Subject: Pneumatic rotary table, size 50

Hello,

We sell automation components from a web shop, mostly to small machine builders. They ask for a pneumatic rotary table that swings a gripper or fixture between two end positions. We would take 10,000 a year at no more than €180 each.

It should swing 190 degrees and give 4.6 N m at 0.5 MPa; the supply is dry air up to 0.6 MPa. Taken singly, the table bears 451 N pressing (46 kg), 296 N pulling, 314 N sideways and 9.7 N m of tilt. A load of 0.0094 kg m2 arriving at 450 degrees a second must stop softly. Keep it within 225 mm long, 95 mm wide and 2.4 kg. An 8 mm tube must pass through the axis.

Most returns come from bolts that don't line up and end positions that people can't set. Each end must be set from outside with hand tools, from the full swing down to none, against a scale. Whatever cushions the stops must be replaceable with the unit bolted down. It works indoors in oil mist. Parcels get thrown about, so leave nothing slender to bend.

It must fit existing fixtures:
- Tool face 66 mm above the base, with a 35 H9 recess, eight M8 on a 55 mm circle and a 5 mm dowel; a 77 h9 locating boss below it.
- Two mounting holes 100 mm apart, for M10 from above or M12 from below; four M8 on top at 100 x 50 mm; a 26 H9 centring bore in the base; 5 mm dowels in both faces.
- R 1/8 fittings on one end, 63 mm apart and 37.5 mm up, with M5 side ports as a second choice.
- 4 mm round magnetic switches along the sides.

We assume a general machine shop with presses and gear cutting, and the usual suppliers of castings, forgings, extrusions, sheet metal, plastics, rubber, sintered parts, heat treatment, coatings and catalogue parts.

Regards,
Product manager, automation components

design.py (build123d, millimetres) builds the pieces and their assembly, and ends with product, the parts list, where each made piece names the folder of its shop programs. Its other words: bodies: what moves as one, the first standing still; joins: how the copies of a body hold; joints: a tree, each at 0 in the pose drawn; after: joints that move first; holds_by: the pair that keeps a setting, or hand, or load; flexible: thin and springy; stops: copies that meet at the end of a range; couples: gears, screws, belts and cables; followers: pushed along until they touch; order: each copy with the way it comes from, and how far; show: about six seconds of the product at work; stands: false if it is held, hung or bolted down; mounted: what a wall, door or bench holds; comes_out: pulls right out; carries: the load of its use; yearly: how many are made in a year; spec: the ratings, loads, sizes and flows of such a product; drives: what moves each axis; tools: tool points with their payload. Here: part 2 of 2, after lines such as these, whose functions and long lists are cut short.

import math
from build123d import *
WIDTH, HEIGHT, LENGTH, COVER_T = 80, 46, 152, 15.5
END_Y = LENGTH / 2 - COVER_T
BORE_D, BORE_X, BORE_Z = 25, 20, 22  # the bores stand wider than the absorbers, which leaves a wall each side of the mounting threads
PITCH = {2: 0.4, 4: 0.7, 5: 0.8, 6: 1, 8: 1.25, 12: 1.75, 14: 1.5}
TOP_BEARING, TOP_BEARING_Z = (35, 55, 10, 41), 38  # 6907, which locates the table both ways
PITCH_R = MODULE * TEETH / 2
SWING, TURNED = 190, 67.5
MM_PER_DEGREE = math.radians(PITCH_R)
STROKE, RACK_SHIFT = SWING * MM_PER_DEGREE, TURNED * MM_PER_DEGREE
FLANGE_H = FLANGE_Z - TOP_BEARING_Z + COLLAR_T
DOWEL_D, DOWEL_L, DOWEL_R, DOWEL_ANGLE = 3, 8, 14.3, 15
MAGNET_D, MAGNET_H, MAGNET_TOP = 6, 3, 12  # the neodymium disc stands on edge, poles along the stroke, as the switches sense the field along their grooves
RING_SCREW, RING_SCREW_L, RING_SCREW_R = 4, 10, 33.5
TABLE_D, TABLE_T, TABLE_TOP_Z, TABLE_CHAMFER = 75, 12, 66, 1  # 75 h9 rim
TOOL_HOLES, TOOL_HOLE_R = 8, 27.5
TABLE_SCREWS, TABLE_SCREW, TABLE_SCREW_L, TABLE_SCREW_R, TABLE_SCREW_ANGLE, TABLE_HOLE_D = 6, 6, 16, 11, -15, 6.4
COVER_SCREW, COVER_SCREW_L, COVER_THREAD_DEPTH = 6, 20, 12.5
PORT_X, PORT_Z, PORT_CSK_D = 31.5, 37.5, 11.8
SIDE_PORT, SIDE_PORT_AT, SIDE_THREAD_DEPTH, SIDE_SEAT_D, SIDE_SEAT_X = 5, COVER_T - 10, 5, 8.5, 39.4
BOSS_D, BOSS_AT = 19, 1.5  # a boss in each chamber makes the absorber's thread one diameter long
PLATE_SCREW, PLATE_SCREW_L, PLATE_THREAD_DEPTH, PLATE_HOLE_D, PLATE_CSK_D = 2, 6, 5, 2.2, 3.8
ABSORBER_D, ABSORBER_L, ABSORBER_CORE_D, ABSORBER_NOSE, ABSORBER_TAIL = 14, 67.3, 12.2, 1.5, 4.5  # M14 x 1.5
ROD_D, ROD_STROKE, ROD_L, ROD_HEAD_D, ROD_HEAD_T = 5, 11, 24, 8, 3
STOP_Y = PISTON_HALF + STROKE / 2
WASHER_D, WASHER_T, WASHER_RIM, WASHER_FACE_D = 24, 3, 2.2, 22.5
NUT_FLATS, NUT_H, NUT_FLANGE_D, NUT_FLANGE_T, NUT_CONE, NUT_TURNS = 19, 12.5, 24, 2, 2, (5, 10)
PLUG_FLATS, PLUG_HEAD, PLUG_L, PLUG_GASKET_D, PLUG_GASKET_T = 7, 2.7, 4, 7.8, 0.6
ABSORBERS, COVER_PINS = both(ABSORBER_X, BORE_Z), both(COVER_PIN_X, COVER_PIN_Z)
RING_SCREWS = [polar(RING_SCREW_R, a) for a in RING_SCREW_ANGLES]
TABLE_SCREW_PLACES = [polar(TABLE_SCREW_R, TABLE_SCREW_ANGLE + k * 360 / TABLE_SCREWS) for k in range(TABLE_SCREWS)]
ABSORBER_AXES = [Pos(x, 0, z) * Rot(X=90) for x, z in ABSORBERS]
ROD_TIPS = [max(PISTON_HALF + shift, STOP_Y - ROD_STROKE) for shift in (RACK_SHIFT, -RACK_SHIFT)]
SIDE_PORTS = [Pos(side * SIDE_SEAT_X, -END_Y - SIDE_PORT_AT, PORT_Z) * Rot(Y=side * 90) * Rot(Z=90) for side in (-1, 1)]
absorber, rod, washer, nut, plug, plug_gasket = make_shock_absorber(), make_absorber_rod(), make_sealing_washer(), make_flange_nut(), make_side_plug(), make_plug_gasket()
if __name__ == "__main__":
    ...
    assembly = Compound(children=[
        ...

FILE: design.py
        *[axis * Pos(Z=LENGTH / 2 + WASHER_T) * Rot(Z=-turn) * nut for axis, turn in zip(ABSORBER_AXES, NUT_TURNS)],  # Flange nut
        *[place * plug_gasket for place in SIDE_PORTS],  # Plug gasket
        *[place * Pos(Z=PLUG_GASKET_T) * plug for place in SIDE_PORTS],  # Side plug
    ])


def copies(name, *numbers):
    return [f"{name}-{n}" for n in numbers]


def thread(male, d, pitch, start, end):
    return {"male": male, "d": d, "pitch": pitch, "from": start, "to": end}


def piston_parts(n):
    return [f"Rack piston-{n}", f"Magnet-{n}"] + [c for name in ("Wear ring", "Piston seal", "Seal retainer", "Push-on nut") for c in copies(name, 2 * n - 1, 2 * n)]


def piston_steps(n, side, name):
    """One piston. side is -1 for the left one, whose magnet faces -x and whose first end faces -y.

    It goes into its bore without seals. Each seal then goes in heel first from its own end, so that none passes the gear room,
    and the two push-on nuts are pressed home against each other.
    """
    ends = ((2 * n - 1, [0, side, 0]), (2 * n, [0, -side, 0]))
    bare = [{"put": [f"Rack piston-{n}"]}, {"put": [f"Magnet-{n}"], "from": [side, 0, 0], "travel": 8}] + [{"put": [f"Wear ring-{k}"], "from": way, "travel": 15} for k, way in ends]
    seals = [{"put": [f"{piece}-{k}"], "from": way, "travel": 45} for piece in ("Piston seal", "Seal retainer", "Push-on nut") for k, way in ends]
    return [{"group": name, "steps": bare}, {"put": [f"@{name}"], "from": [0, side, 0], "travel": 95}, *seals]


UP, DOWN, NEAR, FAR = [0, 0, 1], [0, 0, -1], [0, -1, 0], [0, 1, 0]
SIDES = ((1, "left"), (2, "right"))
SETTING = math.floor(STROKE / 2 / PITCH[ABSORBER_D] * 360)
NUT_OFF = math.ceil((STOP_Y + ABSORBER_L - LENGTH / 2 - WASHER_T) / PITCH[ABSORBER_D] * 360)
SWING_RANGE = [-SWING / 2 - TURNED, SWING / 2 - TURNED]
EFFICIENCY, RATED_BAR, MOST_BAR, TOP_SPEED = 0.9, 5, 6, 450  # degrees a second
PISTON_N_PER_BAR = math.pi * BORE_D**2 / 4 * 0.1
NM_PER_BAR = 2 * PISTON_N_PER_BAR * PITCH_R / 1000 * EFFICIENCY  # 4.6 N m at 5 bar
ABSORBER = "shock absorber M14 x 1.5, stroke 11 mm, 14 J, with return spring"
THREAD_SEAL = "thread sealing washer for M14, 24 x 3, NBR lip of 11.5 bore bonded in a steel ring"
TOP_BEARING_NAME = "deep groove ball bearing 6907 2RS C3, 35 x 55 x 10"  # 2RS: rubbing nitrile seals on both sides, against the oil
LOW_BEARING_NAME = "deep groove ball bearing 6803 2RS, 17 x 26 x 5"
FAR_CHAMBER_Y = END_Y - 0.5

product = {
    "name": "Pneumatic rotary table, size 50, with shock absorbers",
    "yearly": 10000,
    "pieces": {
        "Body": {"folder": "body", "material": "aluminium 6063-T6", "finish": "anodised aluminium"},
        "Port cover": {"folder": "port_cover", "material": "aluminium A380", "finish": "#8a817b nickel",
                       "threads": [thread(False, ABSORBER_D, PITCH[ABSORBER_D], [x, y, COVER_T], [x, y, BOSS_AT]) for x, y in ABSORBERS]},
        "Far cover": {"folder": "far_cover", "material": "aluminium A380", "finish": "#8a817b nickel"},
        "Port gasket": {"folder": "port_gasket", "material": "rubber NBR", "finish": "black rubber"},
        "Far gasket": {"folder": "far_gasket", "material": "rubber NBR", "finish": "black rubber"},
        "Plate": {"folder": "plate", "material": "aluminium 5052-H32", "finish": "aluminium"},
        "Shaped seal": {"folder": "shaped_seal", "material": "rubber NBR", "finish": "black rubber"},
        "Rack piston": {"folder": "rack_piston", "material": "stainless steel 303", "finish": "stainless steel"},  # cold-drawn bar, 230 HB, which leaves the magnet's field alone
        "Wear ring": {"folder": "wear_ring", "material": "acetal (POM)", "finish": "white plastic", "flexible": True},
        "Seal retainer": {"folder": "seal_retainer", "material": "aluminium 5052-H32", "finish": "aluminium"},
        "Pinion": {"folder": "pinion", "material": "alloy steel 42CrMo4", "finish": "blackened steel"},
        "Pinion flange": {"folder": "pinion_flange", "material": "alloy steel 42CrMo4", "finish": "blackened steel",
                          "threads": [thread(False, TABLE_SCREW, PITCH[TABLE_SCREW], [x, y, FLANGE_H], [x, y, 0]) for x, y in TABLE_SCREW_PLACES]},
        "Bearing retainer": {"folder": "bearing_retainer", "material": "aluminium 6061-T6", "finish": "anodised aluminium"},
        "Table": {"folder": "table", "material": "aluminium 6061-T6", "finish": "anodised aluminium"},
        # The socket screws and the plate's screws go in with thread-locking compound: M6 at 5 N m, M4 at 2 N m.
        "Cover screw": {"bought": f"ISO4762 M{COVER_SCREW}x{COVER_SCREW_L}", "finish": "stainless steel"},
        "Table screw": {"bought": f"ISO4762 M{TABLE_SCREW}x{TABLE_SCREW_L}", "finish": "stainless steel"},
        "Retainer screw": {"bought": f"ISO4762 M{RING_SCREW}x{RING_SCREW_L}", "finish": "blackened steel"},
        "Plate screw": {"bought": "countersunk cross-head screw ISO 7046 M2 x 6", "material": "steel", "finish": "zinc steel", "grams": 0.2,
                        "threads": [thread(True, PLATE_SCREW, PITCH[PLATE_SCREW], [0, 0, -1.2], [0, 0, -PLATE_SCREW_L])]},
        "Parallel pin": {"bought": f"ISO2338 {DOWEL_D}x{DOWEL_L}"},
        "Magnet": {"bought": f"MAGNET {MAGNET_D}x{MAGNET_H}"},
        "Piston seal": {"bought": "pneumatic piston lip seal NBR 25 x 19 x 2.6", "material": "rubber NBR", "finish": "black rubber", "grams": 0.6},
        "Push-on nut": {"bought": "push-on retaining clip for a 14 mm shaft", "material": "stainless spring steel 301", "finish": "stainless steel", "grams": 0.4, "flexible": True},
        "Lower bearing inner ring": {"bought": LOW_BEARING_NAME, "material": "bearing steel 100Cr6", "finish": "steel", "grams": 3},
        "Lower bearing outer ring": {"bought": LOW_BEARING_NAME, "material": "bearing steel 100Cr6", "finish": "steel", "grams": 5},
        "Upper bearing inner ring": {"bought": TOP_BEARING_NAME, "material": "bearing steel 100Cr6", "finish": "steel", "grams": 24},
        "Upper bearing outer ring": {"bought": TOP_BEARING_NAME, "material": "bearing steel 100Cr6", "finish": "steel", "grams": 50},
        "Bearing shim": {"bought": "shim ring DIN 988 45 x 55 x 0.2", "material": "steel", "finish": "steel", "grams": 1.2},
        "Shock absorber": {"bought": ABSORBER, "material": "steel", "finish": "blackened steel", "grams": 60,
                           "threads": [thread(True, ABSORBER_D, PITCH[ABSORBER_D], [0, 0, LENGTH / 2 + WASHER_T + NUT_H - STOP_Y], [0, 0, ABSORBER_NOSE])]},  # through cover and nut; it runs on to the tail as a drawn helix
        "Absorber rod": {"bought": ABSORBER, "material": "steel", "finish": "chrome", "grams": 5},
        "Sealing washer": {"bought": THREAD_SEAL, "material": "steel", "finish": "blackened steel", "grams": 4},
        "Washer lip": {"bought": THREAD_SEAL, "material": "rubber NBR", "finish": "black rubber", "grams": 0.5},
        "Flange nut": {"bought": "hexagon flange nut M14 x 1.5, 19 across flats", "material": "steel", "finish": "#9c948b nickel", "grams": 19,
                       "threads": [thread(False, ABSORBER_D, PITCH[ABSORBER_D], [0, 0, NUT_H], [0, 0, 0])]},
        "Side plug": {"bought": "port plug M5 x 4, hexagon head with cross slot", "material": "steel", "finish": "#9c948b nickel", "grams": 1.5,
                      "threads": [thread(True, SIDE_PORT, PITCH[SIDE_PORT], [0, 0, 0], [0, 0, -PLUG_L])]},
        "Plug gasket": {"bought": "port gasket M5, NBR on stainless steel", "material": "stainless steel 304", "finish": "black rubber", "grams": 0.1},  # steel and nitrile
    },
    "bodies": {
        "frame": ["Body-1"],
        "table": ["Table-1", "Pinion-1", "Pinion flange-1", "Parallel pin-1", "Lower bearing inner ring-1", "Upper bearing inner ring-1"] + copies("Table screw", *range(1, TABLE_SCREWS + 1)),
        "left piston": piston_parts(1),
        "right piston": piston_parts(2),
        **{f"{side} {body}": [f"{piece}-{n}"] for n, side in SIDES for body, piece in (("absorber", "Shock absorber"), ("rod", "Absorber rod"), ("nut", "Flange nut"))},
    },
    "joins": [[copy, "Pinion flange-1", "press"] for copy in ("Pinion-1", "Parallel pin-1", "Upper bearing inner ring-1")]
    + [[copy, "Body-1", "press"] for copy in ["Lower bearing outer ring-1"] + copies("Parallel pin", 2, 3, 4, 5)]
    + [[f"Magnet-{n}", f"Rack piston-{n}", "glue"] for n in (1, 2)]
    + [[f"Push-on nut-{k}", f"Rack piston-{(k + 1) // 2}", "clamp"] for k in range(1, 5)],
    "joints": [
        {"name": "swing", "type": "hinge", "on": "frame", "moves": "table", "at": [0, 0, TOP_BEARING_Z], "axis": UP, "range": SWING_RANGE},
        {"name": "left rack", "type": "slide", "on": "frame", "moves": "left piston", "at": [-BORE_X, 0, BORE_Z], "axis": NEAR, "range": [a * MM_PER_DEGREE for a in SWING_RANGE]},
        {"name": "right rack", "type": "slide", "on": "frame", "moves": "right piston", "at": [BORE_X, 0, BORE_Z], "axis": FAR, "range": [a * MM_PER_DEGREE for a in SWING_RANGE]},
        # With its nut backed off, each absorber screws in to mid-stroke, 8.2 degrees of swing a turn: the swing is set from 190 degrees down to none.
        *[{"name": f"{side} stop", "type": "screw", "on": "frame", "moves": f"{side} absorber", "at": [x, -LENGTH / 2, z], "axis": FAR, "pitch": PITCH[ABSORBER_D], "range": [0, SETTING],
           "after": {f"{side} lock": SETTING, "swing": -TURNED}, "holds_by": [f"Flange nut-{n}", f"Sealing washer-{n}"]} for (n, side), (x, z) in zip(SIDES, ABSORBERS)],
        *[{"name": f"{side} lock", "type": "screw", "on": f"{side} absorber", "moves": f"{side} nut", "at": [x, -LENGTH / 2, z], "axis": NEAR, "pitch": PITCH[ABSORBER_D], "range": [0, NUT_OFF],
           "comes_out": True, "holds_by": [f"Flange nut-{n}", f"Sealing washer-{n}"]} for (n, side), (x, z) in zip(SIDES, ABSORBERS)],
        *[{"name": f"{side} damper", "type": "slide", "on": f"{side} absorber", "moves": f"{side} rod", "at": [x, -STOP_Y, z], "axis": NEAR, "range": [STOP_Y - ROD_STROKE - tip, STOP_Y - tip]}
          for (n, side), (x, z), tip in zip(SIDES, ABSORBERS, ROD_TIPS)],
    ],
    "couples": [{"follows": f"{side} rack", "drive": "swing", "ratio": MM_PER_DEGREE, "between": [f"Rack piston-{n}", "Pinion-1"]} for n, side in SIDES],
    "followers": [{"joint": f"{side} damper", "between": [f"Absorber rod-{n}", f"Rack piston-{n}"], "toward": -1} for n, side in SIDES],
    "stops": [{"joint": "swing", "at": SWING_RANGE[1], "between": ["Rack piston-1", "Shock absorber-1"]},
              {"joint": "swing", "at": SWING_RANGE[0], "between": ["Rack piston-2", "Shock absorber-2"]}],
    # Air at 0.1 to 0.6 MPa from an outside 5/2 valve. Port A (left) feeds the left bore's near end and the right bore's far end, and turns the table clockwise;
    # port B feeds the other two chambers. There is no board or cable: the magnets work optional switches in the side grooves.
    "drives": [{"joint": f"{side} rack", "by": ["Body-1", f"Rack piston-{n}"], "rated": round(RATED_BAR * PISTON_N_PER_BAR), "peak": round(MOST_BAR * PISTON_N_PER_BAR),
                "speed": round(TOP_SPEED * MM_PER_DEGREE)} for n, side in SIDES],
    # The table is rated by separate limits, and a load keeps to all of them: 451 N pressing, which is this payload, 314 N sideways, 296 N pulling, 9.7 N m of tilt,
    # and 0.29 J a stop, which is 0.0094 kg m2 arriving at 450 degrees a second, or 0.03 kg m2 at 250.
    "tools": [{"on": "Table-1", "at": [0, 0, TABLE_TOP_Z], "payload_kg": 46}],
    # Bores, seals, wear rings and teeth are coated with lithium grease NLGI 2 as they go in, and the gear room takes 3 g of it for life.
    "order": [
        {"put": ["Body-1"]},
        {"put": ["Lower bearing inner ring-1", "Lower bearing outer ring-1"], "from": UP, "travel": 50},
        {"put": copies("Parallel pin", 2, 3), "from": NEAR, "travel": 8},
        {"put": copies("Parallel pin", 4, 5), "from": FAR, "travel": 8},
        *piston_steps(1, -1, "left piston"),
        *piston_steps(2, 1, "right piston"),
        {"put": ["Bearing shim-1"], "from": UP, "travel": 12},
        {"group": "pinion", "steps": [
            {"put": ["Pinion-1"]},
            {"put": ["Pinion flange-1"], "from": UP, "travel": 12},  # in a nest that times the teeth to the pin hole
            {"put": ["Parallel pin-1"], "from": UP, "travel": 10},
            {"put": ["Upper bearing inner ring-1", "Upper bearing outer ring-1"], "from": UP, "travel": 15}]},
        {"put": ["@pinion"], "from": UP, "travel": 50},  # the pistons stand equally deep from opposite ends, and the pin is the pinion's timing mark
        {"put": ["Bearing retainer-1"], "from": UP, "travel": 10},
        {"put": copies("Retainer screw", *range(1, len(RING_SCREWS) + 1)), "from": UP, "travel": 20},
        {"put": ["Table-1"], "from": UP, "travel": 15},
        {"put": copies("Table screw", *range(1, TABLE_SCREWS + 1)), "from": UP, "travel": 30},
        {"group": "far end", "steps": [
            {"put": ["Far cover-1"]},
            {"put": ["Shaped seal-1"], "from": NEAR, "travel": 8},
            {"put": ["Plate-1"], "from": NEAR, "travel": 8},
            {"put": copies("Plate screw", 1, 2), "from": NEAR, "travel": 10},
            {"put": ["Far gasket-1"], "from": NEAR, "travel": 5}]},
        {"put": ["@far end"], "from": FAR, "travel": 20},
        {"put": copies("Cover screw", 5, 6, 7, 8), "from": FAR, "travel": 30},
        {"group": "port end", "steps": [
            {"put": ["Port cover-1"]},
            {"put": ["Port gasket-1"], "from": FAR, "travel": 5}]},
        {"put": ["@port end"], "from": NEAR, "travel": 20},
        {"put": copies("Cover screw", 1, 2, 3, 4), "from": NEAR, "travel": 30},
        *[{"put": [f"{name}-{n}"], "from": [side, 0, 0], "travel": 8} for n, side in ((1, -1), (2, 1)) for name in ("Plug gasket", "Side plug")],
        *[{"put": [f"Shock absorber-{n}", f"Absorber rod-{n}"], "from": NEAR, "travel": 32} for n in (1, 2)],
        *[{"put": [f"Sealing washer-{n}", f"Washer lip-{n}"], "from": NEAR, "travel": 55} for n in (1, 2)],
        {"put": copies("Flange nut", 1, 2), "from": NEAR, "travel": 55},
    ],
    "show": [{"move": {"swing": SWING_RANGE[1]}, "seconds": 0.6}, {"move": {"swing": SWING_RANGE[0]}, "seconds": 1.5}, {"move": {"swing": SWING_RANGE[1]}, "seconds": 1.5},
             {"move": {"swing": SWING_RANGE[0]}, "seconds": 1.3}, {"move": {"swing": 0}, "seconds": 1.2}],
    "stands": False,
    "mounted": ["Body-1"],
    "carries": [{"on": ["Table-1"], "newtons": 451}],
    "spec": {
        "size": [2 * (SIDE_SEAT_X + PLUG_GASKET_T + PLUG_HEAD), LENGTH / 2 + STOP_Y + ABSORBER_L, TABLE_TOP_Z],
        "grams": 2050,
        "mates": [["Table-1", "PCD 55"], ["Table-1", "M8"], ["Body-1", "M12"], ["Port cover-1", "Rp1/8"]],
        "work": [{"drive": "left rack", "by": "fluid", "out": "swing", "travel": SWING, "newtons": 4600, "rated": round(2 * RATED_BAR * PISTON_N_PER_BAR)}],
        "loads": [{"on": "Table-1", "newtons": 314, "way": [1, 0, 0], "at": [0, 0, TABLE_TOP_Z]},
                  {"on": "Table-1", "newtons": 296, "way": UP, "at": [0, 0, TABLE_TOP_Z]},
                  {"on": "Table-1", "newtons": 9700 / TOOL_HOLE_R, "way": DOWN, "at": [TOOL_HOLE_R, 0, TABLE_TOP_Z]},
                  {"joint": "swing", "newton_metres": round(MOST_BAR * NM_PER_BAR, 2)},
                  {"in": "Body-1", "bar": MOST_BAR}],
        "flows": [{"of": "air", "bar": MOST_BAR, "in": [side * PORT_X, 3 - LENGTH / 2, PORT_Z], "out": [-side * BORE_X, FAR_CHAMBER_Y, BORE_Z], "bore": 2.5} for side in (-1, 1)],
    },
}
